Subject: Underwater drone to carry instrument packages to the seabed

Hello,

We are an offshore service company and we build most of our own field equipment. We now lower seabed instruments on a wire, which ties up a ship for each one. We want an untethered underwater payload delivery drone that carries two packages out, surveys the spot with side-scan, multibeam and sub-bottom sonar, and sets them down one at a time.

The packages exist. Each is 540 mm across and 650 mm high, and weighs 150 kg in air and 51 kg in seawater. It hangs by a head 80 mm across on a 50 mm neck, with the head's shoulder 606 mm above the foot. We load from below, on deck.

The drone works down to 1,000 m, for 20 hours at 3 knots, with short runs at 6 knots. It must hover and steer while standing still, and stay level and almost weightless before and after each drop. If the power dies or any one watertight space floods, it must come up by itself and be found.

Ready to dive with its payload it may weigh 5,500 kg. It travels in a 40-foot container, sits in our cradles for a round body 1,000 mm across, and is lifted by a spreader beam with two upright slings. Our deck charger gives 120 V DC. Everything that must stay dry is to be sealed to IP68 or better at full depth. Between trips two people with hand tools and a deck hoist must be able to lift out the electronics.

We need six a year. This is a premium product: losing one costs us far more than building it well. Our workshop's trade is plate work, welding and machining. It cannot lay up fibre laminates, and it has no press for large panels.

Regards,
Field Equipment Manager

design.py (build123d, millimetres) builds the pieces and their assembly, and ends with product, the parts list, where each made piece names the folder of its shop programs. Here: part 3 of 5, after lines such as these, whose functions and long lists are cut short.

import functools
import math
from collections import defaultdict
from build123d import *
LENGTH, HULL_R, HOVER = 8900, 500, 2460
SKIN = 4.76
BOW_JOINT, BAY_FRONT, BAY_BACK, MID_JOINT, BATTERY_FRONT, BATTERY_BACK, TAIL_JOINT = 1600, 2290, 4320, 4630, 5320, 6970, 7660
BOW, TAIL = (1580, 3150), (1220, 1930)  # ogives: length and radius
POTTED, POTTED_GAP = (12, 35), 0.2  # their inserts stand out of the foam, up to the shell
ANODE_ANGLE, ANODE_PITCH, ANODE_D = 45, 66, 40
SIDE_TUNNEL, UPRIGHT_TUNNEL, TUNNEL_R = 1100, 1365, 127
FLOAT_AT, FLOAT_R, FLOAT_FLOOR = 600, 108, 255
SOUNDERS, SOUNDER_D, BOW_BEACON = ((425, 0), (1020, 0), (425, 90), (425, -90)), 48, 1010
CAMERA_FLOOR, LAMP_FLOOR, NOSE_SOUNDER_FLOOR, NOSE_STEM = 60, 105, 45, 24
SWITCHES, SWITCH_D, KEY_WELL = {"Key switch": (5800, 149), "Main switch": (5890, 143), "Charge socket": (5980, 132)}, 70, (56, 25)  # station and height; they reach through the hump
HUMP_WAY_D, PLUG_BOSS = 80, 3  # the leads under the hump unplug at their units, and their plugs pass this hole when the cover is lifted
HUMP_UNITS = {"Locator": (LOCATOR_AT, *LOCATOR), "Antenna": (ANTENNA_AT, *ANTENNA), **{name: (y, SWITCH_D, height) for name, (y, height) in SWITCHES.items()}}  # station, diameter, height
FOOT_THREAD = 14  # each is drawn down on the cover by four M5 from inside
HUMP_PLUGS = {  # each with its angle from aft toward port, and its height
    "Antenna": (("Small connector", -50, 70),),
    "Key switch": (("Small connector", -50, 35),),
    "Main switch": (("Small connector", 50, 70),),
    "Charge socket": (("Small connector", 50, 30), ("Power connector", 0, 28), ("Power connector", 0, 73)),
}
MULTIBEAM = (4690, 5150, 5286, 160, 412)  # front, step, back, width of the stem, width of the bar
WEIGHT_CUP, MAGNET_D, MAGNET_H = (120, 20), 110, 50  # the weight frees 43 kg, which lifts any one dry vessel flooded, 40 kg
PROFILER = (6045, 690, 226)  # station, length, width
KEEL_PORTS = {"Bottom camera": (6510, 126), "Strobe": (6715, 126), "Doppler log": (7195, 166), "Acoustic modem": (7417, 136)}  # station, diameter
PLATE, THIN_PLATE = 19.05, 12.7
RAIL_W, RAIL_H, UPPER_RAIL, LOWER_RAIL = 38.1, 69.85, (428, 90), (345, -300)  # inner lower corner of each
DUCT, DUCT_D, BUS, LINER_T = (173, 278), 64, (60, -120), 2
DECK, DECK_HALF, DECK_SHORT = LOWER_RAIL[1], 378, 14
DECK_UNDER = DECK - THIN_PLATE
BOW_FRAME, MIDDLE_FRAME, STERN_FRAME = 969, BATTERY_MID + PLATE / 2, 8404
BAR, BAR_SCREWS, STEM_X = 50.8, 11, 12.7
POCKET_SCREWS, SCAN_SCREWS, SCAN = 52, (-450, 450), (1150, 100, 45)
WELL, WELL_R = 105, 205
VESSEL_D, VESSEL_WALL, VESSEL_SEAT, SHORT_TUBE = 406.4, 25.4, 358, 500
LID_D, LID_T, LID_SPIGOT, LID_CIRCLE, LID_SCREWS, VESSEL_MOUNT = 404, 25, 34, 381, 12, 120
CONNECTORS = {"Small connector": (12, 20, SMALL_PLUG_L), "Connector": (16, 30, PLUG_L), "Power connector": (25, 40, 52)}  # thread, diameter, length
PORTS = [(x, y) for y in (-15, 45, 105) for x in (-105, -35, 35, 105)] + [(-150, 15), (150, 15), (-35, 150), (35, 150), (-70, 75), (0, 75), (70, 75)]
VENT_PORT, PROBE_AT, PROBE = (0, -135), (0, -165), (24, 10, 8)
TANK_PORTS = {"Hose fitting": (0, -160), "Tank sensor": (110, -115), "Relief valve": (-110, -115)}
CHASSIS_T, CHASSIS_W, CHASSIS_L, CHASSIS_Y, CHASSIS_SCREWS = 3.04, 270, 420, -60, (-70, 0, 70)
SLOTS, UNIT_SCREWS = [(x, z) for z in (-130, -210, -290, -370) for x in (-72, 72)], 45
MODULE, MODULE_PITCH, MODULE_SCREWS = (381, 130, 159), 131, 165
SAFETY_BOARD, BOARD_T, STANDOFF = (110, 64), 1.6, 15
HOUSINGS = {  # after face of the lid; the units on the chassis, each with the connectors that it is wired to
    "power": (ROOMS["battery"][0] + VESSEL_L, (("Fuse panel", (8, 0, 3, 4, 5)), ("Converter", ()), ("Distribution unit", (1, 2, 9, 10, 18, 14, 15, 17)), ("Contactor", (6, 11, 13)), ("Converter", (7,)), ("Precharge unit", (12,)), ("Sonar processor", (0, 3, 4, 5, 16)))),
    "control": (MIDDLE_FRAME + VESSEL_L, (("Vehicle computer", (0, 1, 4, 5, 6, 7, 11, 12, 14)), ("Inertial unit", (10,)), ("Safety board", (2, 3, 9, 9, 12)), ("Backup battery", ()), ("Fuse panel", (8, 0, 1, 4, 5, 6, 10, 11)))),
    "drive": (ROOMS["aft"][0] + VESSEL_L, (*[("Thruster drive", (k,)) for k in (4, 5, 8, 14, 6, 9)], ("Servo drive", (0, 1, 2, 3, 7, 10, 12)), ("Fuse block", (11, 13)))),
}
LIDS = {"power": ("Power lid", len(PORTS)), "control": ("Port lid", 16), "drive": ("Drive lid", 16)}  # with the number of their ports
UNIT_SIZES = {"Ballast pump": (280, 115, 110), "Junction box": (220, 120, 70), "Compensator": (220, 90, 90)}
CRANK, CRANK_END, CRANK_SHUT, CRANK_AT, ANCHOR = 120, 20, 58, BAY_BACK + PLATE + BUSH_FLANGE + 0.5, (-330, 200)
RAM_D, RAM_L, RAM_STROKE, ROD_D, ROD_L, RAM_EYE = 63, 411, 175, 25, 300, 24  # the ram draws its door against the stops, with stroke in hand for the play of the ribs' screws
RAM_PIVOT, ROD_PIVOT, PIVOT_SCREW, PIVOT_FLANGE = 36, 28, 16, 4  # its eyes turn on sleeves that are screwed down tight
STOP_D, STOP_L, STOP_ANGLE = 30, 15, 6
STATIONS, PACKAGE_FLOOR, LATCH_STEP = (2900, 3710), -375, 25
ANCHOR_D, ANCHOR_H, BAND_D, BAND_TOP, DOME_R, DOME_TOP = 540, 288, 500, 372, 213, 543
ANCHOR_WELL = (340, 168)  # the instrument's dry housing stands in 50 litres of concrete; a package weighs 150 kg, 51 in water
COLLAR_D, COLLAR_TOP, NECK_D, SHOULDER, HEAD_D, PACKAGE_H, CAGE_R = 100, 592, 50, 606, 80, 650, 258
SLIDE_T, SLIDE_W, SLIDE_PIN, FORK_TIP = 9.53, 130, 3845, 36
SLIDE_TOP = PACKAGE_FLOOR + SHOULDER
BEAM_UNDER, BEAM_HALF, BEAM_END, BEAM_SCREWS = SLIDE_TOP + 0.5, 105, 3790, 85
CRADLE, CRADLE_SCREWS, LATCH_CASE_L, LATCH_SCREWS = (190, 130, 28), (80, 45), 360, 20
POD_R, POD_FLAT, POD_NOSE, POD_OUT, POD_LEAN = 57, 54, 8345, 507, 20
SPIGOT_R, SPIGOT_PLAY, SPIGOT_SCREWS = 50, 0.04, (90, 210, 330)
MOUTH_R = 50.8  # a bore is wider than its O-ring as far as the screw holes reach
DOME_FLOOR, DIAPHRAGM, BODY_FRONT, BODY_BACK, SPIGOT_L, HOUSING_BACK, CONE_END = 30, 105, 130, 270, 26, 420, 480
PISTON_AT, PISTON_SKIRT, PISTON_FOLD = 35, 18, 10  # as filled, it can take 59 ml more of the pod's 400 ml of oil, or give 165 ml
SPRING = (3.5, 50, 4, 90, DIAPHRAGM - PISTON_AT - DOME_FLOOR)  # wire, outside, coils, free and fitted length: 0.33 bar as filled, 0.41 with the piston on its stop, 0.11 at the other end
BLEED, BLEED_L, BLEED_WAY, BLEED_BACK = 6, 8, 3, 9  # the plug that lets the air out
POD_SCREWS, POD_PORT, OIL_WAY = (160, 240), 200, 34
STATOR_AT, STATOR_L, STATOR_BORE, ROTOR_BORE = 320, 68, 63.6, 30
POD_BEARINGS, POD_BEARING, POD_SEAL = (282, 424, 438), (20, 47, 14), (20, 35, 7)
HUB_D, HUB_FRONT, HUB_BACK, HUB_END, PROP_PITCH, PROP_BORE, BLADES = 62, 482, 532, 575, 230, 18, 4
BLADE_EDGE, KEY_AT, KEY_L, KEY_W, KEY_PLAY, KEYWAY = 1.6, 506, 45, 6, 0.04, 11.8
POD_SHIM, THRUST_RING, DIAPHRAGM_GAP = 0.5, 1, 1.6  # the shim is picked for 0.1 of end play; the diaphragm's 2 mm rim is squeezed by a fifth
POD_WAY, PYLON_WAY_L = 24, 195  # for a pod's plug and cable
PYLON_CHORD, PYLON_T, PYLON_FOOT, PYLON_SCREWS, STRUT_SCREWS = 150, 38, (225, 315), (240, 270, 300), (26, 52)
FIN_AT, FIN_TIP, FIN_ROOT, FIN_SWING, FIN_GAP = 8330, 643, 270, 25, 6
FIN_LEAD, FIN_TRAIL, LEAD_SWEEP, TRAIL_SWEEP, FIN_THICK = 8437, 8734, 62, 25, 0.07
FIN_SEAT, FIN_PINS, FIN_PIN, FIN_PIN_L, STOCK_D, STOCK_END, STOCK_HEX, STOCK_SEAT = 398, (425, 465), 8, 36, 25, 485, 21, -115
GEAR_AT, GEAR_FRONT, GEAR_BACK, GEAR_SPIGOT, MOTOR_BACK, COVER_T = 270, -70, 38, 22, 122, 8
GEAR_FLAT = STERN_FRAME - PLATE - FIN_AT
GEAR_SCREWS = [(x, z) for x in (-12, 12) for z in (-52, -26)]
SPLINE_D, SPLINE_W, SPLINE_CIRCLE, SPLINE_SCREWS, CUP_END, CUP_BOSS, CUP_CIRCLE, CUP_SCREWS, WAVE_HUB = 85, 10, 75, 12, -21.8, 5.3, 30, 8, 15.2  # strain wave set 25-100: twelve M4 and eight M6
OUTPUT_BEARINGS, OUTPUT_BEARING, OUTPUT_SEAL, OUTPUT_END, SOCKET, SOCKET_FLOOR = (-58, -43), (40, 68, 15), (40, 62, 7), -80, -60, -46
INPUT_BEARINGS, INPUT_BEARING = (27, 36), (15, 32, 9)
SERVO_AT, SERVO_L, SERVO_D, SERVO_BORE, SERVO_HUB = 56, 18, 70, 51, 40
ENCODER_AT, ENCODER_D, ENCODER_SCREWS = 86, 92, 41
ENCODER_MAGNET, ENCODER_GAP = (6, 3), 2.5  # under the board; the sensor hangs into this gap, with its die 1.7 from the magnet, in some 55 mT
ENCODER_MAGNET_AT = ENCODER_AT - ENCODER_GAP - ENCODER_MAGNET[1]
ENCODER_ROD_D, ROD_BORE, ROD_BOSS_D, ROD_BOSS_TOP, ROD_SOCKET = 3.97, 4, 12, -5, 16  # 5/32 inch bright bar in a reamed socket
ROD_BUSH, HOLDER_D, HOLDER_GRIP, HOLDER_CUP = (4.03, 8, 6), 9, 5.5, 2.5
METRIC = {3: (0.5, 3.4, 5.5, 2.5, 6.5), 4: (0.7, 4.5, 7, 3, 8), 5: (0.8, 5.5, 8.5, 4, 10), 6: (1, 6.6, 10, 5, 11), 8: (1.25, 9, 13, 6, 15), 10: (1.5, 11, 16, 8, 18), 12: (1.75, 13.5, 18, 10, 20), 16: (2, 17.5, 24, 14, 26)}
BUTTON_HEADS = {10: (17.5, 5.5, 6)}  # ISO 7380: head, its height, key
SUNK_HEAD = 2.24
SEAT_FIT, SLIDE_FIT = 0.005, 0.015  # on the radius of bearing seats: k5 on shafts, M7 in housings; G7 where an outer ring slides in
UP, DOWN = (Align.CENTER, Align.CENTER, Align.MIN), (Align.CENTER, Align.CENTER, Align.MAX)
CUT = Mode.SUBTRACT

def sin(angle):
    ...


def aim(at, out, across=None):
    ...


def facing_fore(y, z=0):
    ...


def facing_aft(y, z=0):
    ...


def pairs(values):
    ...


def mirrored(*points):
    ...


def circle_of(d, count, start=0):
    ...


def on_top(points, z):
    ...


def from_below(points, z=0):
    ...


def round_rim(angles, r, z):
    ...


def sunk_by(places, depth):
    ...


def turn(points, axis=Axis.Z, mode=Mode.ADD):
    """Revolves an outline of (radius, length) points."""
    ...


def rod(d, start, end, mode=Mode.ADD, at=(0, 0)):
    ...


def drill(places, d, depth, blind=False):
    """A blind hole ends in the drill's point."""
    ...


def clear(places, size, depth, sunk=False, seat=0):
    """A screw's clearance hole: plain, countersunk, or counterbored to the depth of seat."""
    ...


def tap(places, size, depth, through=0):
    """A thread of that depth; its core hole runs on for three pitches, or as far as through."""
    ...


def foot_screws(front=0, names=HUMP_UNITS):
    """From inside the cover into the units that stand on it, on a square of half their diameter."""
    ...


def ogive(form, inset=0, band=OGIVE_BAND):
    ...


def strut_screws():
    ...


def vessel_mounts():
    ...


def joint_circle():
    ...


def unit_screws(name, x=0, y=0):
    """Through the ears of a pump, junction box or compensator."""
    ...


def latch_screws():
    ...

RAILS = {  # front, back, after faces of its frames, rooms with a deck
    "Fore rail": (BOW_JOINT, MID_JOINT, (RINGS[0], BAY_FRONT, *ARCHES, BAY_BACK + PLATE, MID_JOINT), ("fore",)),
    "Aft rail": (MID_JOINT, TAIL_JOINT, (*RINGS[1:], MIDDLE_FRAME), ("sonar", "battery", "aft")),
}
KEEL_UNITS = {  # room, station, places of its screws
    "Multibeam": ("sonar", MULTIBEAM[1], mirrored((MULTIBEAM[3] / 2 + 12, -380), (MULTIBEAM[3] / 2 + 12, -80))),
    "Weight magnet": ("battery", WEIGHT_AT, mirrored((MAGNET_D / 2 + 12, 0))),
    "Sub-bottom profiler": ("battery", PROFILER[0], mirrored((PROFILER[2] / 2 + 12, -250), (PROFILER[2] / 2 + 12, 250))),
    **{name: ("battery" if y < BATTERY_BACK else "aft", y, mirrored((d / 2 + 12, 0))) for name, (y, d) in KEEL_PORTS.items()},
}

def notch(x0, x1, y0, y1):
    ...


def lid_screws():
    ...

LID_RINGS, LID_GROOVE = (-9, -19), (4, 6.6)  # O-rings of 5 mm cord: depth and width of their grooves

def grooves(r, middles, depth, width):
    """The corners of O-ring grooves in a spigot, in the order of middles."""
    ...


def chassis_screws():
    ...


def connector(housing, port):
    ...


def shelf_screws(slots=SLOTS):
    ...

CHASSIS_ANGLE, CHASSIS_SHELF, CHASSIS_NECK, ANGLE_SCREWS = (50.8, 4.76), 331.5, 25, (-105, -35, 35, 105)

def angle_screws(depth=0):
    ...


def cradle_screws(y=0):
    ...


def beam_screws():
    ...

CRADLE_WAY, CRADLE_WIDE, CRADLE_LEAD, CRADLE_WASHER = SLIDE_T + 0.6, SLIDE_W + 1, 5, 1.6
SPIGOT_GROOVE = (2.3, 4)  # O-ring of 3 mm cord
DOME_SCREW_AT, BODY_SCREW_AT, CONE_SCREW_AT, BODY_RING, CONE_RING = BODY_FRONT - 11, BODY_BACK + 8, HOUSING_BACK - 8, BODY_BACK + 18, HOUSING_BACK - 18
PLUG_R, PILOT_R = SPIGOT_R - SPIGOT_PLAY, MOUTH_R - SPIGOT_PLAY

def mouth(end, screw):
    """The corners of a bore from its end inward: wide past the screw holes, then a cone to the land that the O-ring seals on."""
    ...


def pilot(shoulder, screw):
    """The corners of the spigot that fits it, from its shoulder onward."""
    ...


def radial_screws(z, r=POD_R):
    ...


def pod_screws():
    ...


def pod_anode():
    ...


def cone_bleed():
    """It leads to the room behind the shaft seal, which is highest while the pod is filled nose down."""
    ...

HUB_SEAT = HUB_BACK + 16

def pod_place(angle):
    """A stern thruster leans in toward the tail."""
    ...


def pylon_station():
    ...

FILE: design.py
def pylon_screws():
    return [facing_fore(0, r) for r in PYLON_SCREWS]


def make_pylon():
    """The upper one, from the stern frame's after face."""
    pod, middle = Pos(0, -STERN_FRAME, 0) * pod_place(180), pylon_station() - STERN_FRAME
    with BuildPart() as pylon:
        with BuildSketch(Plane.XY.offset(PYLON_FOOT[0])):
            with Locations((0, middle)):
                SlotOverall(PYLON_CHORD, PYLON_T, rotation=90)
        extrude(amount=220)
        with BuildSketch(Plane.YZ):
            Polygon((0, PYLON_FOOT[0]), (middle, PYLON_FOOT[0]), (middle, PYLON_FOOT[1] - 40), (0, PYLON_FOOT[1]), align=None)
        extrude(amount=PYLON_T / 2, both=True)
        with Locations(pod * Pos(0, -POD_FLAT, POD_PORT)):
            Box(100, 200, 400, align=(Align.CENTER, Align.MIN, Align.CENTER), mode=CUT)
        with Locations(*[pod * Pos(0, -POD_R - 0.5, z) for z in (BODY_FRONT - 19, BODY_BACK + 19)]):
            Box(100, 20, 40, align=(Align.CENTER, Align.MIN, Align.CENTER), mode=CUT)
        drill([pod * aim((0, -POD_FLAT, POD_PORT), (0, 1, 0))], POD_WAY, PYLON_WAY_L)
        tap(pylon_screws() + [pod * p for p in sunk_by(pod_screws(), POD_R + POD_FLAT)], 8, 19)
    return pylon.part


def make_tunnel_strut():
    """In the tunnel's axes."""
    with BuildPart() as strut:
        with BuildSketch(Plane.XZ.offset(POD_FLAT)):
            SlotOverall(PYLON_CHORD - 20, PYLON_T, rotation=90)
        extrude(amount=80)
        Cylinder(TUNNEL_R - SKIN, 200, mode=Mode.INTERSECT)
        drill([aim((0, -POD_FLAT, 0), (0, 1, 0))], POD_WAY, TUNNEL_R - POD_FLAT)
        tap([Pos(0, 0, -POD_PORT) * p for p in sunk_by(pod_screws(), POD_R + POD_FLAT)], 8, 19)
        tap(sunk_by(strut_screws(), SKIN), 5, 14)
    return strut.part


# Fin actuator, along z toward the hull's axis, with the mounting flat toward -y

GEAR_SCREW_AT, GEAR_RING, COVER_SCREW_AT, COVER_RING = GEAR_BACK - 7, GEAR_BACK - 16, MOTOR_BACK - 7, MOTOR_BACK - 16
CIRCLIP, SMALL_CIRCLIP = (37.5, 1.75, 48), (14.3, 1, 19)  # DIN 471 for shafts of 40 and 15: groove, thickness, outside
INPUT_TOP, KEEPERS, KEEPER_T = INPUT_BEARINGS[1] + INPUT_BEARING[2], 20, 1
OIL_PORT, OIL_FITTING_L = 21, 18


def keeper_screws():
    """Their wide washers hold the input bearings down."""
    return on_top(mirrored((KEEPERS, 0)), INPUT_TOP)


def oil_port():
    return Pos(0, -OIL_PORT, MOTOR_BACK + COVER_T)


def cover_bleed():
    return Pos(0, OIL_PORT, MOTOR_BACK + COVER_T)


def gear_screws():
    return [aim((x, -GEAR_FLAT, z), (0, -1, 0)) for x, z in GEAR_SCREWS]


def make_gear_case():
    seal, seat, spline, floor = OUTPUT_SEAL[1] / 2, OUTPUT_BEARING[1] / 2 - SEAT_FIT, SPLINE_D / 2 + 0.02, GEAR_BACK - GEAR_SPIGOT - 0.5
    with BuildPart() as case:
        turn([(seal + 0.5, GEAR_FRONT), (POD_R - 4, GEAR_FRONT), (POD_R, GEAR_FRONT + 4), (POD_R, GEAR_BACK), *mouth(GEAR_BACK, GEAR_SCREW_AT), (SPIGOT_R, floor), (spline + 0.5, floor), (spline, floor - 0.5), (spline, 0),
              (seat + 0.5, 0), (seat, -0.5), (seat, OUTPUT_BEARINGS[0]), (29, OUTPUT_BEARINGS[0]), (29, GEAR_FRONT + 8), (seal, GEAR_FRONT + 8), (seal, GEAR_FRONT + 1.5)])
        with Locations((0, -GEAR_FLAT, 0)):
            Box(60, 10, 200, align=(Align.CENTER, Align.MAX, Align.CENTER), mode=CUT)
        tap(on_top(circle_of(SPLINE_CIRCLE, SPLINE_SCREWS), 0), 4, 12)
        tap(gear_screws(), 8, 13)
        clear(radial_screws(GEAR_SCREW_AT), 5, POD_R - MOUTH_R, sunk=True)
    return case.part


def make_bearing_spacer():
    with BuildPart() as sleeve:
        rod(OUTPUT_BEARING[1] - 0.1, OUTPUT_BEARINGS[1] + OUTPUT_BEARING[2], 0)
        rod(64.6, -30, 0, CUT)
    return sleeve.part

def make_output_shaft():
    r, collar, nose, boss = OUTPUT_BEARING[0] / 2 + SEAT_FIT, OUTPUT_BEARINGS[1] + OUTPUT_BEARING[2], CUP_END + 4.8, ROD_BOSS_D / 2
    with BuildPart() as shaft:
        turn([(STOCK_D / 2 + 0.5, OUTPUT_END), (r - 1, OUTPUT_END), (r, OUTPUT_END + 3), *grooves(r, [OUTPUT_BEARINGS[0] - 0.925], r - CIRCLIP[0] / 2, 1.85), (r, collar), (23, collar), (23, CUP_END), (9.98, CUP_END), (9.98, nose - 0.5), (9.5, nose),
              (boss, nose), (boss, ROD_BOSS_TOP - 0.5), (boss - 0.5, ROD_BOSS_TOP), (0, ROD_BOSS_TOP), (0, SOCKET_FLOOR), (STOCK_HEX / 2, SOCKET_FLOOR), (STOCK_HEX / 2, SOCKET), (STOCK_D / 2, SOCKET), (STOCK_D / 2, OUTPUT_END + 0.5)])
        with BuildSketch(Plane.XY.offset(SOCKET)):
            RegularPolygon(STOCK_HEX / 2, 6, major_radius=False)
        extrude(amount=SOCKET_FLOOR - SOCKET - 3, mode=CUT)
        tap(from_below([(0, 0)], SOCKET_FLOOR), 8, 13)
        tap(on_top(circle_of(CUP_CIRCLE, CUP_SCREWS), CUP_END), 6, 13)
        rod(ROD_BORE, ROD_BOSS_TOP - ROD_SOCKET, ROD_BOSS_TOP, CUT)
        rod(ROD_BORE - 0.2, ROD_BOSS_TOP - ROD_SOCKET - 1, ROD_BOSS_TOP, CUT)
    return shaft.part


def make_motor_case():
    front, seat, ledge = GEAR_BACK - GEAR_SPIGOT, INPUT_BEARING[1] / 2 - SEAT_FIT, SERVO_D / 2
    with BuildPart() as case:
        turn([(14.5, front), (PLUG_R - 1, front), (PLUG_R, front + 1), *grooves(PLUG_R, [GEAR_RING], *SPIGOT_GROOVE), *pilot(GEAR_BACK, GEAR_SCREW_AT)[::-1], (POD_R - 2.5, GEAR_BACK), (POD_R - 2.5, MOTOR_BACK), *mouth(MOTOR_BACK, COVER_SCREW_AT),
              (SPIGOT_R, ENCODER_AT), (ledge + 0.5, ENCODER_AT), (ledge, ENCODER_AT - 0.5), (ledge, SERVO_AT), (ledge - 2, SERVO_AT), (ledge - 2, INPUT_TOP), (seat + 0.5, INPUT_TOP), (seat, INPUT_TOP - 0.5), (seat, INPUT_BEARINGS[0]), (14.5, INPUT_BEARINGS[0])])
        tap(radial_screws(GEAR_SCREW_AT, PILOT_R), 5, 12)
        tap(on_top(mirrored((ENCODER_SCREWS, 0)), ENCODER_AT), 3, 8)
        tap(keeper_screws(), 4, 9)
        clear(radial_screws(COVER_SCREW_AT, POD_R - 2.5), 5, POD_R - 2.5 - MOUTH_R, sunk=True)
    return case.part


MOTOR_BORE, MOTOR_BORE_FLOOR = 7.8, 22
SHAFT_FLAT, SHAFT_FLAT_AT, SHAFT_FLAT_W = 5, 11.8, 6.35  # for the wave generator's set screw


def make_motor_shaft():
    r, hub, top = INPUT_BEARING[0] / 2 + SEAT_FIT, SERVO_HUB / 2 - 0.02, SERVO_AT + SERVO_L
    with BuildPart() as shaft:
        turn([(2.5, 0), (5, 0), (5.49, 0.5), (5.49, WAVE_HUB), (r - 0.5, WAVE_HUB), (r, WAVE_HUB + 0.5), *grooves(r, [INPUT_BEARINGS[0] - 0.55], r - SMALL_CIRCLIP[0] / 2, 1.1), (r, INPUT_TOP), (9.5, INPUT_TOP),
              (9.5, SERVO_AT - 3), (hub + 2, SERVO_AT - 3), (hub + 2, SERVO_AT), (hub, SERVO_AT), (hub, top - 0.5), (hub - 0.5, top), (MOTOR_BORE / 2, top), (MOTOR_BORE / 2, MOTOR_BORE_FLOOR), (2.5, MOTOR_BORE_FLOOR)])
        rod(ROD_BUSH[1], top - ROD_BUSH[2], top, CUT)
        with Locations((SHAFT_FLAT, 0, SHAFT_FLAT_AT)):
            Box(2, 20, SHAFT_FLAT_W, align=(Align.MIN, Align.CENTER, Align.CENTER), mode=CUT)
    return shaft.part


def make_motor_cover():
    front = MOTOR_BACK - GEAR_SPIGOT
    with BuildPart() as cover:
        turn([(0, MOTOR_BACK - 8), (32, MOTOR_BACK - 8), (32, front), (PLUG_R - 1, front), (PLUG_R, front + 1), *grooves(PLUG_R, [COVER_RING], *SPIGOT_GROOVE), *pilot(MOTOR_BACK, COVER_SCREW_AT)[::-1], (POD_R - 2.5, MOTOR_BACK),
              (POD_R - 2.5, MOTOR_BACK + COVER_T - 1), (POD_R - 3.5, MOTOR_BACK + COVER_T), (0, MOTOR_BACK + COVER_T)])
        tap(radial_screws(COVER_SCREW_AT, PILOT_R), 5, 12)
        tap([Pos(0, 0, MOTOR_BACK + COVER_T)], 12, COVER_T + 8, COVER_T + 8)
        tap([oil_port()], 8, COVER_T + 8, COVER_T + 8)
        tap([cover_bleed()], BLEED, COVER_T + 8, COVER_T + 8)
    return cover.part


def make_encoder_rod():
    """It stands in the output shaft, and a bush in the motor shaft guides its upper end."""
    with BuildPart() as wire:
        rod(ENCODER_ROD_D, ROD_BOSS_TOP - ROD_SOCKET, ENCODER_MAGNET_AT)
        chamfer(wire.edges().filter_by(GeomType.CIRCLE), 0.5)
    return wire.part


def make_magnet_holder():
    """It centres the magnet on the rod's end, which lies on z = 0."""
    with BuildPart() as cup:
        rod(HOLDER_D, -HOLDER_GRIP, HOLDER_CUP)
        rod(ROD_BORE, -HOLDER_GRIP, 0, CUT)
        rod(ENCODER_MAGNET[0] + 0.1, 0, HOLDER_CUP, CUT)
    return cup.part


ENCODER_WAY = (0, -26, 14)


def make_encoder_board():
    with BuildPart() as board:
        with BuildSketch():
            Circle(ENCODER_D / 2)
            with Locations(*mirrored((ENCODER_SCREWS, 0))):
                Circle(1.6, mode=CUT)
            with Locations(ENCODER_WAY[:2]):
                Circle(ENCODER_WAY[2] / 2, mode=CUT)
        extrude(amount=BOARD_T)
    return board.part


def stock_pins(x):
    return [aim((x, 0, GEAR_AT - r), (1, 0, 0)) for r in FIN_PINS]


STOCK_BORE = 14


def make_fin_stock():
    r, end, foot = STOCK_D / 2 - 0.02, GEAR_AT - STOCK_END, SOCKET_FLOOR - 3.5
    with BuildPart() as stock:
        turn([(4.5, foot), (r - 0.5, foot), (r - 0.5, SOCKET), (r, SOCKET - 0.5), (r, end + 1), (r - 1, end), (STOCK_BORE / 2, end), (STOCK_BORE / 2, STOCK_SEAT), (4.5, STOCK_SEAT)])
        with BuildSketch(Plane.XY.offset(SOCKET)):
            Circle(STOCK_D)
            RegularPolygon(STOCK_HEX / 2 - 0.05, 6, major_radius=False, mode=CUT)
        extrude(amount=20, mode=CUT)
        drill(stock_pins(r), FIN_PIN, STOCK_D)
    return stock.part


FOIL = ((0, 0), (0, 0.72), (0.5, 0.6), (1, 0.06))  # control points: along the chord, half the thickness


def fin_edges(r):
    """Leading and trailing edge at that radius, aft of the stock."""
    return [tip - FIN_AT - (FIN_TIP - r) * math.tan(math.radians(sweep)) for tip, sweep in ((FIN_LEAD, LEAD_SWEEP), (FIN_TRAIL, TRAIL_SWEEP))]


def foil(r, side):
    lead, trail = fin_edges(r)
    chord = trail - lead
    return Edge.make_bezier(*[(lead + x * chord, r, side * t * FIN_THICK * chord) for x, t in FOIL])


def fin_outline():
    """The root follows the tail, with a flat round the stock."""
    with BuildSketch() as outline:
        with Locations((0, FIN_TIP)):
            Rectangle(1200, FIN_TIP - FIN_ROOT, align=(Align.CENTER, Align.MAX))
        with Locations((LENGTH - TAIL[0] - FIN_AT, HULL_R - TAIL[1])):
            Circle(TAIL[1] + FIN_GAP, mode=CUT)
        notch(-22, 60, 300, FIN_SEAT)
    return outline.sketch


def make_fin():
    """x runs aft from the stock, y out from the hull's axis."""
    with BuildPart() as fin:
        sections = [Face(Wire([foil(r, 1), foil(r, -1), Edge.make_line(foil(r, 1) @ 1, foil(r, -1) @ 1)])) for r in (FIN_ROOT, FIN_TIP)]
        loft(sections, ruled=True)
        extrude(fin_outline(), 50, both=True, mode=Mode.INTERSECT)
        drill([aim((0, FIN_SEAT, 0), (0, -1, 0))], STOCK_D, STOCK_END - FIN_SEAT + 1, blind=True)
        drill(on_top([(0, r) for r in FIN_PINS], STOCK_D), FIN_PIN, 2 * STOCK_D)
    return fin.part


# Bought parts

def make_cap_screw(size, length):
    _, _, head, key, _ = METRIC[size]
    with BuildPart() as screw:
        rod(head, 0, size)
        rod(size, -length, 0)
        with BuildSketch(Plane.XY.offset(size)):
            RegularPolygon(key / 2, 6, major_radius=False)
        extrude(amount=-0.55 * size, mode=CUT)
    return screw.part


def make_sunk_screw(size, length):
    head = SUNK_HEAD * size / 2
    with BuildPart() as screw:
        turn([(0, -length), (size / 2, -length), (size / 2, size / 2 - head), (head, 0), (0, 0)])
        with BuildSketch():
            RegularPolygon(0.3 * size, 6, major_radius=False)
        extrude(amount=-0.44 * size, mode=CUT)
    return screw.part


def make_set_screw(size, length):
    with BuildPart() as screw:
        rod(size, -length, 0)
        with BuildSketch():
            RegularPolygon(size / 4, 6, major_radius=False)
        extrude(amount=-0.4 * size, mode=CUT)
    return screw.part


def make_button_screw(size, length):
    head, height, key = BUTTON_HEADS[size]
    with BuildPart() as screw:
        rod(head, 0, height)
        fillet(screw.edges().sort_by(Axis.Z)[-1], 0.85 * height)
        rod(size, -length, 0)
        with BuildSketch(Plane.XY.offset(height)):
            RegularPolygon(key / 2, 6, major_radius=False)
        extrude(amount=-0.55 * height, mode=CUT)
    return screw.part


def make_ring(inside, outside, width, edge=0):
    with BuildPart() as ring:
        rod(outside, 0, width)
        if inside:
            rod(inside, 0, width, CUT)
        if edge:
            chamfer(ring.edges().filter_by(GeomType.CIRCLE), edge)
    return ring.part


def make_potted_insert():
    with BuildPart() as post:
        rod(POTTED[0], -POTTED[1], 0)
        rod(5, -14, 0, CUT)
    return post.part


def make_door_stop():
    with BuildPart() as buffer:
        rod(STOP_D, 0, STOP_L)
        rod(8, -STOP_L, 0)
    return buffer.part


def make_leak_probe():
    with BuildPart() as probe:
        Box(*PROBE, align=UP)
    return probe.part


def make_race(size, outer):
    """One ring of a ball bearing; the outer one holds the balls."""
    inside, outside, width = size
    split_at = inside + 0.32 * (outside - inside)
    return make_ring(split_at + 0.1, outside, width) if outer else make_ring(inside, split_at, width)


def make_o_ring(inside, cord):
    """Its section has the cord's sizes and area."""
    r, flat = cord / 2, cord / 2 * (math.pi / 2 - 1)
    with BuildPart() as ring:
        turn([(inside / 2 + r + x, z) for x, z in ((-r, 0), (-flat, -r), (flat, -r), (r, 0), (flat, r), (-flat, r))])
    return ring.part


def make_lip_seal(size):
    """Its lip and open side face +z."""
    r, outer, width = size[0] / 2, size[1] / 2, size[2]
    with BuildPart() as seal:
        turn([(r + 1, 0), (outer, 0), (outer, width), (outer - 1.5, width), (outer - 1.5, 1.5), (r + 2.5, 1.5), (r + 2.5, width - 2), (r, width - 2), (r, width - 3)])
    return seal.part


def make_stator(outside, inside, length, turns):
    with BuildPart() as stator:
        rod(outside - 0.05, 0, length)
        rod(outside - 8, -turns, length + turns)
        rod(inside, -turns, length + turns, CUT)
    return stator.part


def make_key():
    with BuildPart() as key:
        with BuildSketch(Plane.YZ):
            SlotOverall(KEY_L, KEY_W, rotation=90)
        extrude(amount=KEY_W)
    return key.part


def make_circlip(groove, thickness, outside):
    with BuildPart() as clip:
        rod(outside, 0, thickness)
        rod(groove, 0, thickness, CUT)
        with Locations((groove / 2, 0)):
            Box(groove / 2, groove / 10, 10, mode=CUT)
    return clip.part


def make_diaphragm():
    """It rolls between the dome's bore and its piston, whose skirt ends the stroke before the spring is solid."""
    face, fold, foot = -PISTON_AT, -PISTON_AT - PISTON_FOLD, -PISTON_AT - PISTON_SKIRT
    with BuildPart() as cup:
        turn([(0, face), (34, face), (34, foot), (37, foot), (37, fold), (41.9, fold), (41.9, 0), (SPIGOT_R - 0.2, 0), (SPIGOT_R - 0.2, 2), (40.9, 2), (40.9, fold + 1), (38, fold + 1), (38, face + 2), (0, face + 2)])
    return cup.part


def make_compensator_spring():
    wire, outside, _, _, fitted = SPRING
    return make_ring(outside - 2 * wire, outside, fitted)


def make_connector(size, d, length):
    """A bulkhead connector with its moulded plug; the stem points to -z."""
    with BuildPart() as plug:
        turn([(0, -size), (size / 2, -size), (size / 2, 0), (d / 2, 0), (d / 2, 0.7 * length), (0.35 * d, 0.7 * length), (0.35 * d, length), (0, length)])
    return plug.part


def make_circular_spline():
    with BuildPart() as ring:
        rod(SPLINE_D, 0, SPLINE_W)
        rod(63.6, 0, SPLINE_W, CUT)
        for at in circle_of(SPLINE_CIRCLE, SPLINE_SCREWS):
            rod(4.5, 0, SPLINE_W, CUT, at)
    return ring.part


def make_flexspline():
    with BuildPart() as cup:
        turn([(10, CUP_END), (20, CUP_END), (20, CUP_END + 0.4), (28.5, CUP_END + 0.4), (31.5, CUP_END + 3), (31.5, SPLINE_W), (30.4, SPLINE_W), (30.4, CUP_END + 3.4), (28, CUP_END + 1.2), (20, CUP_END + 1.2), (20, CUP_END + CUP_BOSS), (10, CUP_END + CUP_BOSS)])
        for at in circle_of(CUP_CIRCLE, CUP_SCREWS):
            rod(6.6, CUP_END, 0, CUT, at)
    return cup.part


WAVE_BORE, WAVE_SCREW = 11, 12.6


def make_wave_generator():
    with BuildPart() as plug:
        rod(60.3, 0, SPLINE_W - 0.3)
        rod(25, 0, WAVE_HUB)
        rod(WAVE_BORE, 0, WAVE_HUB, CUT)
        with Locations(*round_rim([0], 0, WAVE_SCREW)):
            Cylinder(2, 20, align=UP, mode=CUT)
    return plug.part


def make_ram_case():
    """Along x from its eye, which stands on z = 0."""
    with BuildPart() as case:
        rod(RAM_PIVOT + 16, 0.2, RAM_AXIS * 2 - 0.2)
        with Locations(aim((15, 0, RAM_AXIS), (1, 0, 0))):
            Cylinder(RAM_D / 2, RAM_L - 15, align=UP)
        with Locations(aim((RAM_L, 0, RAM_AXIS), (-1, 0, 0))):
            Cylinder(ROD_D / 2 + 0.05, ROD_L, align=UP, mode=CUT)
        rod(RAM_PIVOT, 0, RAM_AXIS * 2, CUT)
    return case.part


RAM_AXIS = 35


def make_ram_rod():
    """Along -x from its eye."""
    with BuildPart() as ram:
        rod(2 * CRANK_END, 0, RAM_EYE)
        with Locations(aim((-10, 0, ROD_AXIS), (-1, 0, 0))):
            Cylinder(ROD_D / 2 - 2, 30, align=UP)
        with Locations(aim((-36, 0, ROD_AXIS), (-1, 0, 0))):
            Cylinder(ROD_D / 2, ROD_L - 36, align=UP)
        rod(ROD_PIVOT, 0, RAM_EYE, CUT)
    return ram.part


ROD_AXIS = BAY_BACK + PLATE + RAM_AXIS - (CRANK_AT + PLATE + 0.2)


def make_latch_case():
    with BuildPart() as case:
        rod(RAM_D, 0, LATCH_CASE_L)
        rod(ROD_D + 0.1, LATCH_CASE_L - 200, LATCH_CASE_L, CUT)
        for at in mirrored((LATCH_SCREWS, 0)):
            rod(8, 0, 20, CUT, at)
    return case.part


def make_latch_rod():
    """Along y from the pin of its fork."""
    with BuildPart() as ram:
        with Locations((0, 10, 0)):
            Box(28, 50, 30)
        with Locations(facing_aft(35)):
            Cylinder(ROD_D / 2, 200, align=UP)
        Box(40, 40, SLIDE_T + 0.6, mode=CUT)
        Cylinder(6, 40, mode=CUT)
    return ram.part


def make_battery():
    with BuildPart() as module:
        Box(*MODULE, align=UP)
        chamfer(module.edges().filter_by(Axis.Z), 5)
        for at in mirrored((BUS[0], 0)):
            with Locations((*at, MODULE[2])):
                Box(26, 26, BUS[1] - DECK + 14 - MODULE[2], align=UP)
            with Locations((*at, BUS[1] - DECK)):
                Cylinder(7, 30, rotation=(90, 0, 0), mode=CUT)
        for at in mirrored((MODULE_SCREWS, 0)):
            rod(8, 0, 16, CUT, at)
    return module.part


EAR_T = 10


def ears(screws):
    """Lugs on z = 0 for M8 screws."""
    for x, y in screws:
        with Locations((x - math.copysign(10, x), y, 0)):
            Box(44, 30, EAR_T, align=UP)
        rod(9, 0, EAR_T, CUT, (x, y))


def make_eared_unit(name):
    length, width, height = UNIT_SIZES[name]
    with BuildPart() as unit:
        Box(length, width, height, align=UP)
        fillet(unit.edges().filter_by(Axis.X).group_by(Axis.Z)[-1], width * (0.15 if name == "Junction box" else 0.45))
        ears(unit_screws(name))
    return unit.part


KEEL_GAP, KEEL_DEEP = 30, HULL_R + DECK_UNDER  # cables pass between the deck and the larger units


def make_keel_unit(name):
    """It hangs from the deck, which lies on z = 0, toward +z."""
    screws = KEEL_UNITS[name][2]
    with BuildPart() as unit:
        if name in KEEL_PORTS:
            rod(KEEL_PORTS[name][1], 0, KEEL_DEEP - 18)
        elif name == "Weight magnet":
            rod(MAGNET_D, 0, MAGNET_H)
        else:
            with BuildSketch(Plane.XY.offset(KEEL_GAP)):
                if name == "Multibeam":
                    front, step, back, stem, bar = MULTIBEAM
                    RectangleRounded(bar, back - step, 12, align=(Align.CENTER, Align.MIN))
                    with Locations((0, 30)):
                        RectangleRounded(stem, step - front + 30, 12, align=(Align.CENTER, Align.MAX))
                else:
                    RectangleRounded(PROFILER[2], PROFILER[1], 15)
            extrude(amount=KEEL_DEEP)
            with Locations((0, 0, DECK_UNDER)):
                Cylinder(HULL_R - 1, 2000, rotation=(90, 0, 0), mode=Mode.INTERSECT)
            for x, y in screws:
                with Locations((x - math.copysign(24, x), y, 0)):
                    Box(16, 30, KEEL_GAP + 1, align=UP)
            if name != "Multibeam":
                with Locations(*[(x, 0, KEEL_DEEP) for x in pairs([PROFILER[2] / 6])]):
                    Box(4, PROFILER[1], 12, mode=CUT)
        ears(screws)
    return unit.part


def make_scan_array():
    """It hangs under the rail, which lies on z = 0."""
    with BuildPart() as array:
        Box(SCAN[2], SCAN[0], SCAN[1], align=(Align.MIN, Align.CENTER, Align.MAX))
        for y in SCAN_SCREWS:
            rod(8, -24, 0, CUT, (RAIL_W / 2, y))
    return array.part


ELECTRONICS = {  # height on its slot of the chassis, grams, what it is
    "Thruster drive": (45, 700, "brushless motor drive 150 V 30 A, Hall inputs, CAN, with heat sink and fan"),
    "Servo drive": (70, 1100, "seven-axis servo drive 48 V 10 A an axis, CAN, RS485 position inputs"),
    "Contactor": (80, 1200, "two-pole sealed dc contactor 200 V 150 A with three fused outputs, coil 24 V"),
    "Precharge unit": (60, 600, "dc precharge unit 150 V, two-pole relay, 10 ohm 100 W resistor and bus monitor with contactor output, coil 24 V"),
    "Fuse block": (60, 600, "two-pole fuse block 150 V 150 A, six ways of 30 A"),
    "Fuse panel": (40, 450, "electronic fuse panel 24 V 40 A, sixteen switched ways, each set from 0.5 to 20 A"),
    "Vehicle computer": (60, 900, "embedded computer 24 V 25 W, Ethernet, CAN, RS485"),
    "Inertial unit": (110, 2500, "fibre-optic inertial navigation unit 24 V 12 W"),
    "Backup battery": (70, 1100, "cased lithium battery pack 24 V 5 Ah with step-up charger 24 V 2 A, fuse, protection and thermistor"),
    "Sonar processor": (90, 1400, "sonar processor 24 V 60 W, Ethernet, with fan"),
    "Converter": (40, 800, "isolated dc converter 120 V to 48 V and 24 V, 1000 W, with heat sink and fan"),
    "Distribution unit": (80, 1500, "fused dc distribution unit 150 V 150 A with diode charge input, pilot loop and insulation monitor"),
}


def make_electronics(name):
    with BuildPart() as unit:
        Box(120, 72, ELECTRONICS[name][0], align=UP)
        fillet(unit.edges().filter_by(Axis.Z), 5)
        for at in mirrored((UNIT_SCREWS, 0)):
            rod(3, 0, 8, CUT, at)
    return unit.part


def make_standoff():
    with BuildPart() as post:
        with BuildSketch():
            RegularPolygon(2.75, 6, major_radius=False)
            Circle(1.5, mode=CUT)
        extrude(amount=STANDOFF)
    return post.part


def make_nose_unit(d, length):
    """A camera, lamp or sounder with a threaded stem and a window in a bezel."""
    with BuildPart() as unit:
        turn([(0, -NOSE_STEM), (6, -NOSE_STEM), (6, 0), (d / 2, 0), (d / 2, length - 2), (d / 2 - 2, length), (0.36 * d, length), (0.34 * d, length - 3), (0, length - 3)])
    return unit.part


def make_sounder():
    """Its flange bears on z = 0."""
    r = SOUNDER_D / 2 - 0.05
    with BuildPart() as unit:
        turn([(0, -20), (r, -20), (r, 0), (r + 5, 0), (r + 4, 3), (r - 6, 3), (r - 7, 5), (0, 5)])
    return unit.part


def make_beacon():
    r = SOUNDER_D / 2 - 0.05
    with BuildPart() as unit:
        with BuildSketch(Plane.XZ):
            with BuildLine():
                arc = RadiusArc((r + 6, 0), (0, 26), -((r + 6) ** 2 + 26**2) / (2 * 26))
                Polyline(arc @ 1, (0, -20), (r, -20), (r, 0), arc @ 0)
            make_face()
        revolve(axis=Axis.Z)
    return unit.part


def make_anode():
    with BuildPart() as anode:
        turn([(0, -SKIN), (2, -SKIN), (2, 0), (ANODE_D / 2, 0), (ANODE_D / 2 - 3, 4), (0, 4)])
    return anode.part


FLOAT_SEAT = 15


def make_float():
    """In the hull's axes."""
    with BuildPart() as buoy:
        rod(2 * FLOAT_R, FLOAT_FLOOR, HULL_R, at=(0, FLOAT_AT))
        add(ogive(BOW, -2), mode=Mode.INTERSECT)
        for at in mirrored((STEM_X, FLOAT_AT)):
            rod(9, FLOAT_FLOOR, HULL_R, CUT, at)
            rod(15, FLOAT_FLOOR + FLOAT_SEAT, HULL_R, CUT, at)
    return buoy.part


def hump_plugs(name):
    return [(kind, round_rim([90 - angle], HUMP_UNITS[name][1] / 2 + PLUG_BOSS, z)[0]) for kind, angle, z in HUMP_PLUGS.get(name, ())]


def foot_holes(name):
    return [Pos(0, 0, -HULL_R) * seat for seat in sunk_by(foot_screws(HUMP_UNITS[name][0], [name]), SKIN)]


def make_deck_unit(name):
    """A locator, antenna, switch or socket whose foot is screwed to the top of the hull, which lies on z = 0."""
    _, d, height = HUMP_UNITS[name]
    with BuildPart() as unit:
        rod(d, -10, height)
        for kind, seat in hump_plugs(name):
            size, across, _ = CONNECTORS[kind]
            with Locations(seat):
                Cylinder(across / 2 + 1, 12, align=DOWN)
                Cylinder(size / 2, size + 2, align=DOWN, mode=CUT)
        drill(foot_holes(name), 5, FOOT_THREAD)
        if name in SWITCHES:
            rod(KEY_WELL[0], height - KEY_WELL[1], height, CUT)
        with Locations((0, 0, -HULL_R)):
            Cylinder(HULL_R, 200, rotation=(90, 0, 0), mode=CUT)
    return unit.part


def make_switch_key():
    """A disc with a grip, which ends flush in its well."""
    d, depth = KEY_WELL
    with BuildPart() as key:
        rod(d, 0, 8)
        Box(6, d - 8, depth, align=UP)
    return key.part


# The seabed package, standing on z = 0

def make_package_anchor():
    with BuildPart() as base:
        r = ANCHOR_D / 2
        turn([(0, 0), (r - 12, 0), (r, 18), (r, ANCHOR_H - 4), (r - 4, ANCHOR_H), (0, ANCHOR_H)])
        rod(ANCHOR_WELL[0], ANCHOR_H - ANCHOR_WELL[1], ANCHOR_H, CUT)
    return base.part


def make_package_sphere():
    with BuildPart() as case:
        with BuildSketch(Plane.XZ):
            with BuildLine():
                r, centre = BAND_D / 2, DOME_TOP - DOME_R
                arc = CenterArc((0, centre), DOME_R, 11, 68)
                Polyline(arc @ 1, (0, (arc @ 1).Y), (0, ANCHOR_H), (r, ANCHOR_H), (r, ANCHOR_H + 36), (r - 8, ANCHOR_H + 40), (r - 8, (arc @ 0).Y), arc @ 0)
            make_face()
        revolve(axis=Axis.Z)
        rod(ANCHOR_WELL[0] - 1, ANCHOR_H - ANCHOR_WELL[1], ANCHOR_H)
    return case.part


COLLAR_FOOT = DOME_TOP - DOME_R * (1 - sin(79))


HOOK = (50, 50)  # height and width of the wire loops that hold the cage to the anchor


def make_package_cage():
    top, (high, wide), foot = COLLAR_FOOT + 14, HOOK, ANCHOR_H + HOOK[0] - 12
    with BuildPart() as stay:
        with BuildSketch(Plane.XZ):
            Polygon((CAGE_R - 5, foot), (CAGE_R + 5, foot), (CAGE_R + 5, BAND_TOP + 28), (172, 500), (COLLAR_D / 2, top + 12), (COLLAR_D / 2, top), (165, 492), (CAGE_R - 5, BAND_TOP + 24), align=None)
        extrude(amount=5, both=True)
        with BuildSketch(Plane.YZ.offset(CAGE_R)):
            with Locations((0, ANCHOR_H)):
                SlotOverall(2 * high, wide, rotation=90)
                SlotOverall(2 * high - 10, wide - 10, rotation=90, mode=CUT)
                Rectangle(2 * wide, 2 * high, align=(Align.CENTER, Align.MIN), mode=Mode.INTERSECT)
        extrude(amount=2.5, both=True)
    with BuildPart() as cage:
        turn([(CAGE_R + r, BAND_TOP + z) for r, z in circle_of(14, 8, 22.5)])
        with PolarLocations(0, 4, start_angle=45):
            add(stay.part)
        with Locations((0, 0, BAND_TOP - 22)), PolarLocations(CAGE_R - 2, 4):
            Box(10, 22, 46)
    return cage.part


def make_package_collar():
    with BuildPart() as collar:
        r = COLLAR_D / 2
        turn([(0, COLLAR_FOOT), (r, COLLAR_FOOT), (r, COLLAR_TOP - 3), (r - 3, COLLAR_TOP), (0, COLLAR_TOP)])
        with Locations(*round_rim(range(0, 360, 90), r, COLLAR_FOOT + 26)):
            Cylinder(11, 20, mode=CUT)
    return collar.part


def make_package_head():
    with BuildPart() as head:
        turn([(0, COLLAR_TOP), (NECK_D / 2, COLLAR_TOP), (NECK_D / 2, SHOULDER), (HEAD_D / 2, SHOULDER), (HEAD_D / 2, PACKAGE_H - 6), (HEAD_D / 2 - 6, PACKAGE_H), (0, PACKAGE_H)])
    return head.part


# The layout: where each copy goes, what it moves with, what holds it, and in which order it is fitted

PLACES, BODIES = defaultdict(list), defaultdict(list, hull=[])
JOINS, JOINTS, STOPS, COUPLES, LOOPS, DRIVES, GROUPS = [], [], [], [], [], [], []
HULL = Pos(0, 0, HOVER)
FORE, AFT, ABOVE, BELOW, PORT, STARBOARD = Vector(0, -1, 0), Vector(0, 1, 0), Vector(0, 0, 1), Vector(0, 0, -1), Vector(1, 0, 0), Vector(-1, 0, 0)
HERE, FLIPPED, TURNED = Location(), Rot(0, 180, 0), Rot(0, 0, 180)


def rounded(vector):
    return [round(v, 5) + 0.0 for v in vector]


class Bench:
    """Steps of assembly in the axes of one place. Moves lead from a piece's seat outward."""

    def __init__(self, at=HULL, body="hull"):
        self.at, self.body, self.steps = at, body, []

    def point(self, *xyz):
        return rounded((self.at * Pos(*xyz)).position)

    def way(self, vector):
        return rounded((self.at * Pos(vector)).position - self.at.position)

    def copy(self, name, place=HERE, body=None):
        PLACES[name].append(self.at * place)
        BODIES[body or self.body].append(f"{name}-{len(PLACES[name])}")
        return f"{name}-{len(PLACES[name])}"

    def step(self, names, *moves, **how):
        if len(moves) > 1:
            how["path"] = [self.way(move) for move in moves]
        elif moves:
            how.update({"from": self.way(moves[0].normalized()), "travel": round(moves[0].length, 1)})
        self.steps.append({"put": list(names), **how})

    def put(self, name, place=HERE, *moves, body=None, **joins):
        """Keywords name joins: glue=other, press=[others]."""
        new = self.copy(name, place, body)
        self.step([new], *moves)
        JOINS.extend([new, other, kind] for kind, others in joins.items() for other in ([others] if isinstance(others, str) else others))
        return new

    def drive(self, name, places, travel, body=None):
        """Each along its own axis; those that lie alike go in one step."""
        alike = defaultdict(list)
        for place in places:
            alike[tuple(rounded(Plane(place).z_dir))].append(self.copy(name, place, body))
        for out, names in alike.items():
            self.step(names, Vector(out) * travel)
        return [name for names in alike.values() for name in names]

    def screws(self, size, length, places, sunk=False, body=None):
        return self.drive(f"{'Countersunk' if sunk else 'Cap'} screw M{size}x{length}", places, length + 5, body)

    def aside(self, place=HERE, body=None):
        return Bench(self.at * place, body or self.body)

    def take(self, name, bench, *moves):
        GROUPS.append(name)
        title = f"{name} {GROUPS.count(name)}"
        self.steps.append({"group": title, "steps": bench.steps})
        self.step([f"@{title}"], *moves)

    def bearing(self, name, z, move, body):
        rings = self.copy(f"{name} inner ring", Pos(0, 0, z), body), self.copy(f"{name} outer ring", Pos(0, 0, z), "hull")
        self.step(rings, move)
        return rings

    def hinge(self, name, at=(0, 0, 0), axis=ABOVE, on="hull", **more):
        JOINTS.append({"name": name, "type": "hinge", "on": on, "moves": name, "at": self.point(*at), "axis": self.way(axis), **more})


def lock(screws, host):
    """Thread-locking compound, on screws that turn or shake; it also seals the oil plugs."""
    JOINS.extend([screw, host, "glue"] for screw in screws)


def seat_bearing(rings, shaft, seat, outer="press"):
    JOINS.extend([[rings[0], shaft, "press"], [rings[1], seat, outer]])

def lay_thruster(pod, name, propeller):
    body = pod.put("Pod body")
    pod.put("Spigot O-ring", Pos(0, 0, BODY_RING), ABOVE * 20)
    pod.put("Bearing shim", Pos(0, 0, POD_BEARINGS[0] - POD_SHIM), ABOVE * 20)
    barrel = pod.aside()
    stator = barrel.put("Thruster stator", Pos(0, 0, STATOR_AT), ABOVE * 110, glue=barrel.put("Pod housing"))
    pod.take("pod housing", barrel, ABOVE * 35)
    pod.screws(5, 16, radial_screws(BODY_SCREW_AT), sunk=True)
    spindle = pod.aside(body=name)
    shaft = spindle.put("Propeller shaft")
    rotor = spindle.put("Thruster rotor", Pos(0, 0, STATOR_AT), BELOW * 110, glue=shaft)
    bearings = [spindle.bearing("Pod bearing", z, move, name) for z, move in zip(POD_BEARINGS, (BELOW * 20, ABOVE * 115, ABOVE * 100))]
    pod.take("thruster rotor", spindle, ABOVE * 145)
    end = pod.aside()
    cone = end.put("Pod cone")
    end.put("Spigot O-ring", Pos(0, 0, CONE_RING), BELOW * 20)
    pod.take("pod cone", end, ABOVE * 140)
    for rings, seat in zip(bearings, (body, cone, cone)):  # pressed on by their inner rings; the outer ones slide in, on retaining compound
        seat_bearing(rings, shaft, seat, "glue")
    pod.screws(5, 16, radial_screws(CONE_SCREW_AT), sunk=True)
    pod.put("Pod seal", Pos(0, 0, CONE_END - 3) * FLIPPED, ABOVE * 65, press=cone)
    pod.put("Thrust ring", Pos(0, 0, HUB_FRONT - THRUST_RING), ABOVE * 55, body=name)
    pod.put("Propeller key", Pos(PROP_BORE / 2 - 3.5, 0, KEY_AT), PORT * 30, body=name, press=shaft)
    pod.put(propeller, HERE, ABOVE * 55, body=name)
    pod.put(propeller.replace("propeller", "hub cone"), HERE, ABOVE * 10, body=name)
    lock(pod.screws(6, 30, [Pos(0, 0, HUB_SEAT)], body=name), shaft)
    nose = pod.aside()
    nose.put("Pod dome")
    nose.put("Compensator spring", Pos(0, 0, DOME_FLOOR), ABOVE * 105)
    nose.put("Diaphragm", Pos(0, 0, DIAPHRAGM), ABOVE * 65)
    pod.take("pod dome", nose, BELOW * 30)
    pod.screws(5, 16, radial_screws(DOME_SCREW_AT), sunk=True)
    pod.drive("Small connector", [aim((0, -POD_FLAT, POD_PORT), (0, -1, 0))], 20)
    pod.drive("Anode", [pod_anode()], 15)
    # Nose down, oil is pumped in until it runs from the bleed free of air; that is then plugged, and pumping goes on until a depth gauge in the dome's vent finds the piston at 70 mm
    lock(pod.drive("Oil plug", [aim((POD_R - 1, 0, POD_PORT), (1, 0, 0))], 15), body)
    lock(pod.drive("Bleed plug", sunk_by([cone_bleed()], 0.5), 15), cone)
    pod.hinge(name, (0, 0, KEY_AT))
    DRIVES.append({"joint": name, "by": [stator, rotor], "rated": 11, "peak": 22, "speed": 7500})


def lay_actuator(unit, name):
    motor = f"{name} motor"
    case = unit.put("Gear case")
    output = unit.aside(body=name)
    shaft = output.put("Output shaft")
    for z in OUTPUT_BEARINGS[::-1]:  # a sleeve on their outer rings then presses them into the case
        seat_bearing(output.bearing("Output bearing", z, BELOW * 55, name), shaft, case)
    output.put("Circlip", Pos(0, 0, OUTPUT_BEARINGS[0] - CIRCLIP[1]), BELOW * 25, snap=shaft)
    cup = output.put("Flexspline", HERE, ABOVE * 25)
    lock(output.screws(6, 16, on_top(circle_of(CUP_CIRCLE, CUP_SCREWS), CUP_END + CUP_BOSS)), shaft)  # class 12.9 on dry faces: 250 N m
    wire = output.put("Encoder rod", HERE, ABOVE * 35, glue=shaft)
    unit.take("fin output", output, ABOVE * 125)
    unit.put("Output seal", Pos(0, 0, GEAR_FRONT + 1), BELOW * 20, press=case)
    unit.put("Bearing spacer", HERE, ABOVE * 70)
    unit.put("Circular spline", HERE, ABOVE * 90)
    unit.screws(4, 20, on_top(circle_of(SPLINE_CIRCLE, SPLINE_SCREWS), SPLINE_W))
    drive = unit.aside()
    shell = drive.put("Motor case")
    drive.put("Spigot O-ring", Pos(0, 0, GEAR_RING), BELOW * 15)
    bearings = [drive.bearing("Input bearing", z, ABOVE * 100, motor) for z in INPUT_BEARINGS]
    drive.drive("Keeper washer", keeper_screws(), 80)
    lock(drive.screws(4, 8, sunk_by(keeper_screws(), -KEEPER_T)), shell)
    stator = drive.put("Servo stator", Pos(0, 0, SERVO_AT), ABOVE * 75, glue=shell)
    spindle = drive.aside(body=motor)
    axle = spindle.put("Motor shaft")
    spindle.put("Rod bush", Pos(0, 0, SERVO_AT + SERVO_L - ROD_BUSH[2]), ABOVE * 15, press=axle)
    rotor = spindle.put("Servo rotor", Pos(0, 0, SERVO_AT), ABOVE * 25, glue=axle)
    drive.take("servo rotor", spindle, ABOVE * 125)
    for rings in bearings:  # a sleeve backs their inner rings while the shaft is pressed in
        seat_bearing(rings, axle, shell)
    drive.put("Small circlip", Pos(0, 0, INPUT_BEARINGS[0] - SMALL_CIRCLIP[1]), BELOW * 30, body=motor, snap=axle)
    wave = drive.put("Wave generator", HERE, BELOW * 20, body=motor)
    lock(drive.drive("Set screw", round_rim([0], SHAFT_FLAT + 6, WAVE_SCREW), 50, motor), wave)
    unit.take("servo motor", drive, ABOVE * 90)
    unit.screws(5, 16, radial_screws(GEAR_SCREW_AT), sunk=True)
    holder = unit.put("Magnet holder", Pos(0, 0, ENCODER_MAGNET_AT), ABOVE * 55, body=name, glue=wire)
    unit.put("Encoder magnet", Pos(0, 0, ENCODER_MAGNET_AT), ABOVE * 45, body=name, glue=holder)
    unit.put("Encoder board", Pos(0, 0, ENCODER_AT), ABOVE * 40)
    unit.screws(3, 8, on_top(mirrored((ENCODER_SCREWS, 0)), ENCODER_AT + BOARD_T))
    back = unit.aside()
    cover = back.put("Motor cover")
    back.put("Spigot O-ring", Pos(0, 0, COVER_RING), BELOW * 15)
    back.drive("Small connector", [Pos(0, 0, MOTOR_BACK + COVER_T)], 20)
    back.drive("Oil fitting", [oil_port()], 20)
    unit.take("motor cover", back, ABOVE * 30)
    unit.screws(5, 12, radial_screws(COVER_SCREW_AT, POD_R - 2.5), sunk=True)
    lock(unit.drive("Bleed plug", [cover_bleed()], 15), cover)  # once oil, pumped in at the fitting with the cover up, runs out here free of air
    unit.hinge(name, range=[-FIN_SWING, FIN_SWING])
    unit.hinge(motor)
    COUPLES.append({"follows": motor, "drive": name, "ratio": -100, "between": [wave, cup], "unit": True})
    DRIVES.append({"joint": name, "by": [stator, rotor], "rated": 67, "peak": 157, "speed": 20})


def lay_lid(vessel, name, place, move, housing=None):
    cap = vessel.aside(place)
    disc = cap.put(name)
    for z in LID_RINGS:
        cap.put("Lid O-ring", Pos(0, 0, z), BELOW * 30)
    if name == "Tank lid":
        for fitting, port in TANK_PORTS.items():
            cap.drive(fitting, on_top([port], LID_T), 25)
    if housing:
        contents, fittings = HOUSINGS[housing][1], defaultdict(list)
        for k, port in enumerate(PORTS[:LIDS[housing][1]]):
            fittings[connector(housing, k) if any(k in ports for _, ports in contents) else "Blanking plug"].append(port)
        for fitting, ports in fittings.items():
            cap.drive(fitting, on_top(ports, LID_T), 30)
        cap.drive("Vent plug", on_top([VENT_PORT], LID_T), 25)
        cap.put("Leak probe", from_below([PROBE_AT], -LID_SPIGOT)[0], BELOW * 20, glue=disc)
        shelf = cap.aside(Pos(0, 0, -LID_SPIGOT))
        shelf.put("Chassis angle")
        shelf.put("Chassis", HERE, AFT * 30)
        shelf.screws(4, 10, angle_screws(), sunk=True)
        for (x, z), (unit, _) in zip(SLOTS, contents):
            seat = aim((x, CHASSIS_Y, z), (0, 1, 0), (1, 0, 0))
            posts = [seat * Pos(step, 0, 0) for step in pairs([UNIT_SCREWS])]
            shelf.drive(*(("Standoff", posts) if unit == "Safety board" else (unit, [seat])), 30)
            shelf.screws(3, 8, shelf_screws([(x, z)]))
            if unit == "Safety board":
                shelf.drive(unit, sunk_by([seat], -STANDOFF), 30)
                shelf.screws(3, 8, sunk_by(posts, -STANDOFF - BOARD_T))
        cap.take("chassis", shelf, BELOW * 20)
        cap.screws(6, 16, from_below(chassis_screws(), -LID_SPIGOT - CHASSIS_ANGLE[1]))
    vessel.take("lid", cap, move)
    vessel.screws(8, 40, [place * p for p in on_top(lid_screws(), LID_T)], sunk=True)


def lay_vessel(hull, wall, plates, housing):
    """Its blind lid lies against the wall."""
    vessel = hull.aside(wall * Pos(0, 0, LID_T))
    vessel.put("Short tube")
    lay_lid(vessel, "Blind lid", FLIPPED, BELOW * 40)
    lay_lid(vessel, LIDS[housing][0] if housing else "Tank lid", Pos(0, 0, SHORT_TUBE), ABOVE * (CHASSIS_L + 40), housing)
    hull.take("vessel", vessel, ABOVE * 700)
    hull.screws(12, 15 + 20 * plates, [wall * p for p in from_below([(x, y - WELL) for x, y in vessel_mounts()], -plates * PLATE)])


def across(side, front, thickness):
    """For a block drawn to port: turned about, it serves to starboard."""
    return facing_fore(front + thickness) if side > 0 else facing_aft(front)


def lay_blocks(hull, names, thickness, frames, fore, aft, side, *moves):
    """A row of foam blocks, bonded to each other and to the frames at both ends: a web that takes the shear between the rails."""
    bond, row = (aft - PLATE - fore - len(names) * thickness) / (len(names) + 1), [frames[fore]]
    for k, name in enumerate(names):
        row.append(hull.put(name, across(side, fore + bond + k * (thickness + bond), thickness), *moves, glue=row[-1]))
    JOINS.append([row[-1], frames[aft], "glue"])
    return row[1:]


def lay_unit(hull, name, face, at):
    hull.drive(name, [face * Pos(*at)], 30)
    hull.screws(8, 25, [face * p for p in on_top(unit_screws(name, *at), EAR_T)])


def lay_liners(bench, frame, y, move):
    """Rubber sleeves keep the cables off the frame's edges."""
    liners = [bench.copy("Duct liner", facing_fore(y) * Pos(*spot)) for spot in mirrored(DUCT)]
    bench.step(liners, move * 25)
    JOINS.extend([liner, frame, "glue"] for liner in liners)


def lay_cage(cage, rail, frames):
    """The rails are MIG-welded into the frames' notches; frames that lie face to face are sealed round their edges."""
    front, _, stations, _ = RAILS[rail]
    for side, (x, z) in ((side, corner) for side in (1, -1) for corner in (LOWER_RAIL, UPPER_RAIL)):
        first = not cage.steps
        bar = cage.put(rail, Pos(side * (x + RAIL_W / 2), front, z + RAIL_H / 2), *[PORT * side * 200] * (not first))
        if first:
            laid = {y: cage.put(frames.get(y, "Ring frame"), facing_fore(y), STARBOARD * 200) for y in sorted(stations)}
        JOINS.extend([bar, frame, "weld"] for frame in laid.values())
    for y, frame in laid.items():
        lay_liners(cage, frame, y, FORE if any(0 < other - y < 2 * PLATE for other in stations) else AFT)
    return laid


def joint_screws(face):
    return [face * Pos(x, y) for x, y in joint_circle()]


def lay_holder(hull):
    level = SLIDE_TOP - SLIDE_T / 2
    case, ram = hull.copy("Latch actuator", facing_fore(BAY_BACK, level)), hull.copy("Latch rod", Pos(0, SLIDE_PIN, level), "latch")
    hull.step([case, ram], BELOW * 900)
    hull.screws(8, 35, [facing_aft(BAY_BACK + PLATE) * Pos(*at) for at in latch_screws()])
    beam = Pos(0, STATIONS[0], BEAM_UNDER)
    roof = hull.put("Roof beam", beam, BELOW * 900)
    hull.screws(8, 35, [beam * p for p in beam_screws()], sunk=True)
    hull.put("Latch slide", Pos(0, STATIONS[0], SLIDE_TOP - SLIDE_T), FORE * 40, BELOW * 900, body="latch")
    hull.put("Latch pin", Pos(0, SLIDE_PIN, level - 15), BELOW * 900, body="latch", press=ram)
    for y in STATIONS:
        hull.put("Cradle", Pos(0, y, BEAM_UNDER), BELOW * 900)
        seats = from_below(cradle_screws(y), BEAM_UNDER - CRADLE[2])
        hull.drive("Washer", seats, 10)
        lock(hull.screws(8, 45, sunk_by(seats, -CRADLE_WASHER)), roof)
    JOINTS.append({"name": "latch", "type": "slide", "on": "hull", "moves": "latch", "at": hull.point(0, SLIDE_PIN, level), "axis": [0, 1, 0], "range": [-LATCH_STEP, LATCH_STEP]})
    DRIVES.append({"joint": "latch", "by": [case, ram], "rated": 2000, "peak": 2000, "speed": 25, "brake": True})
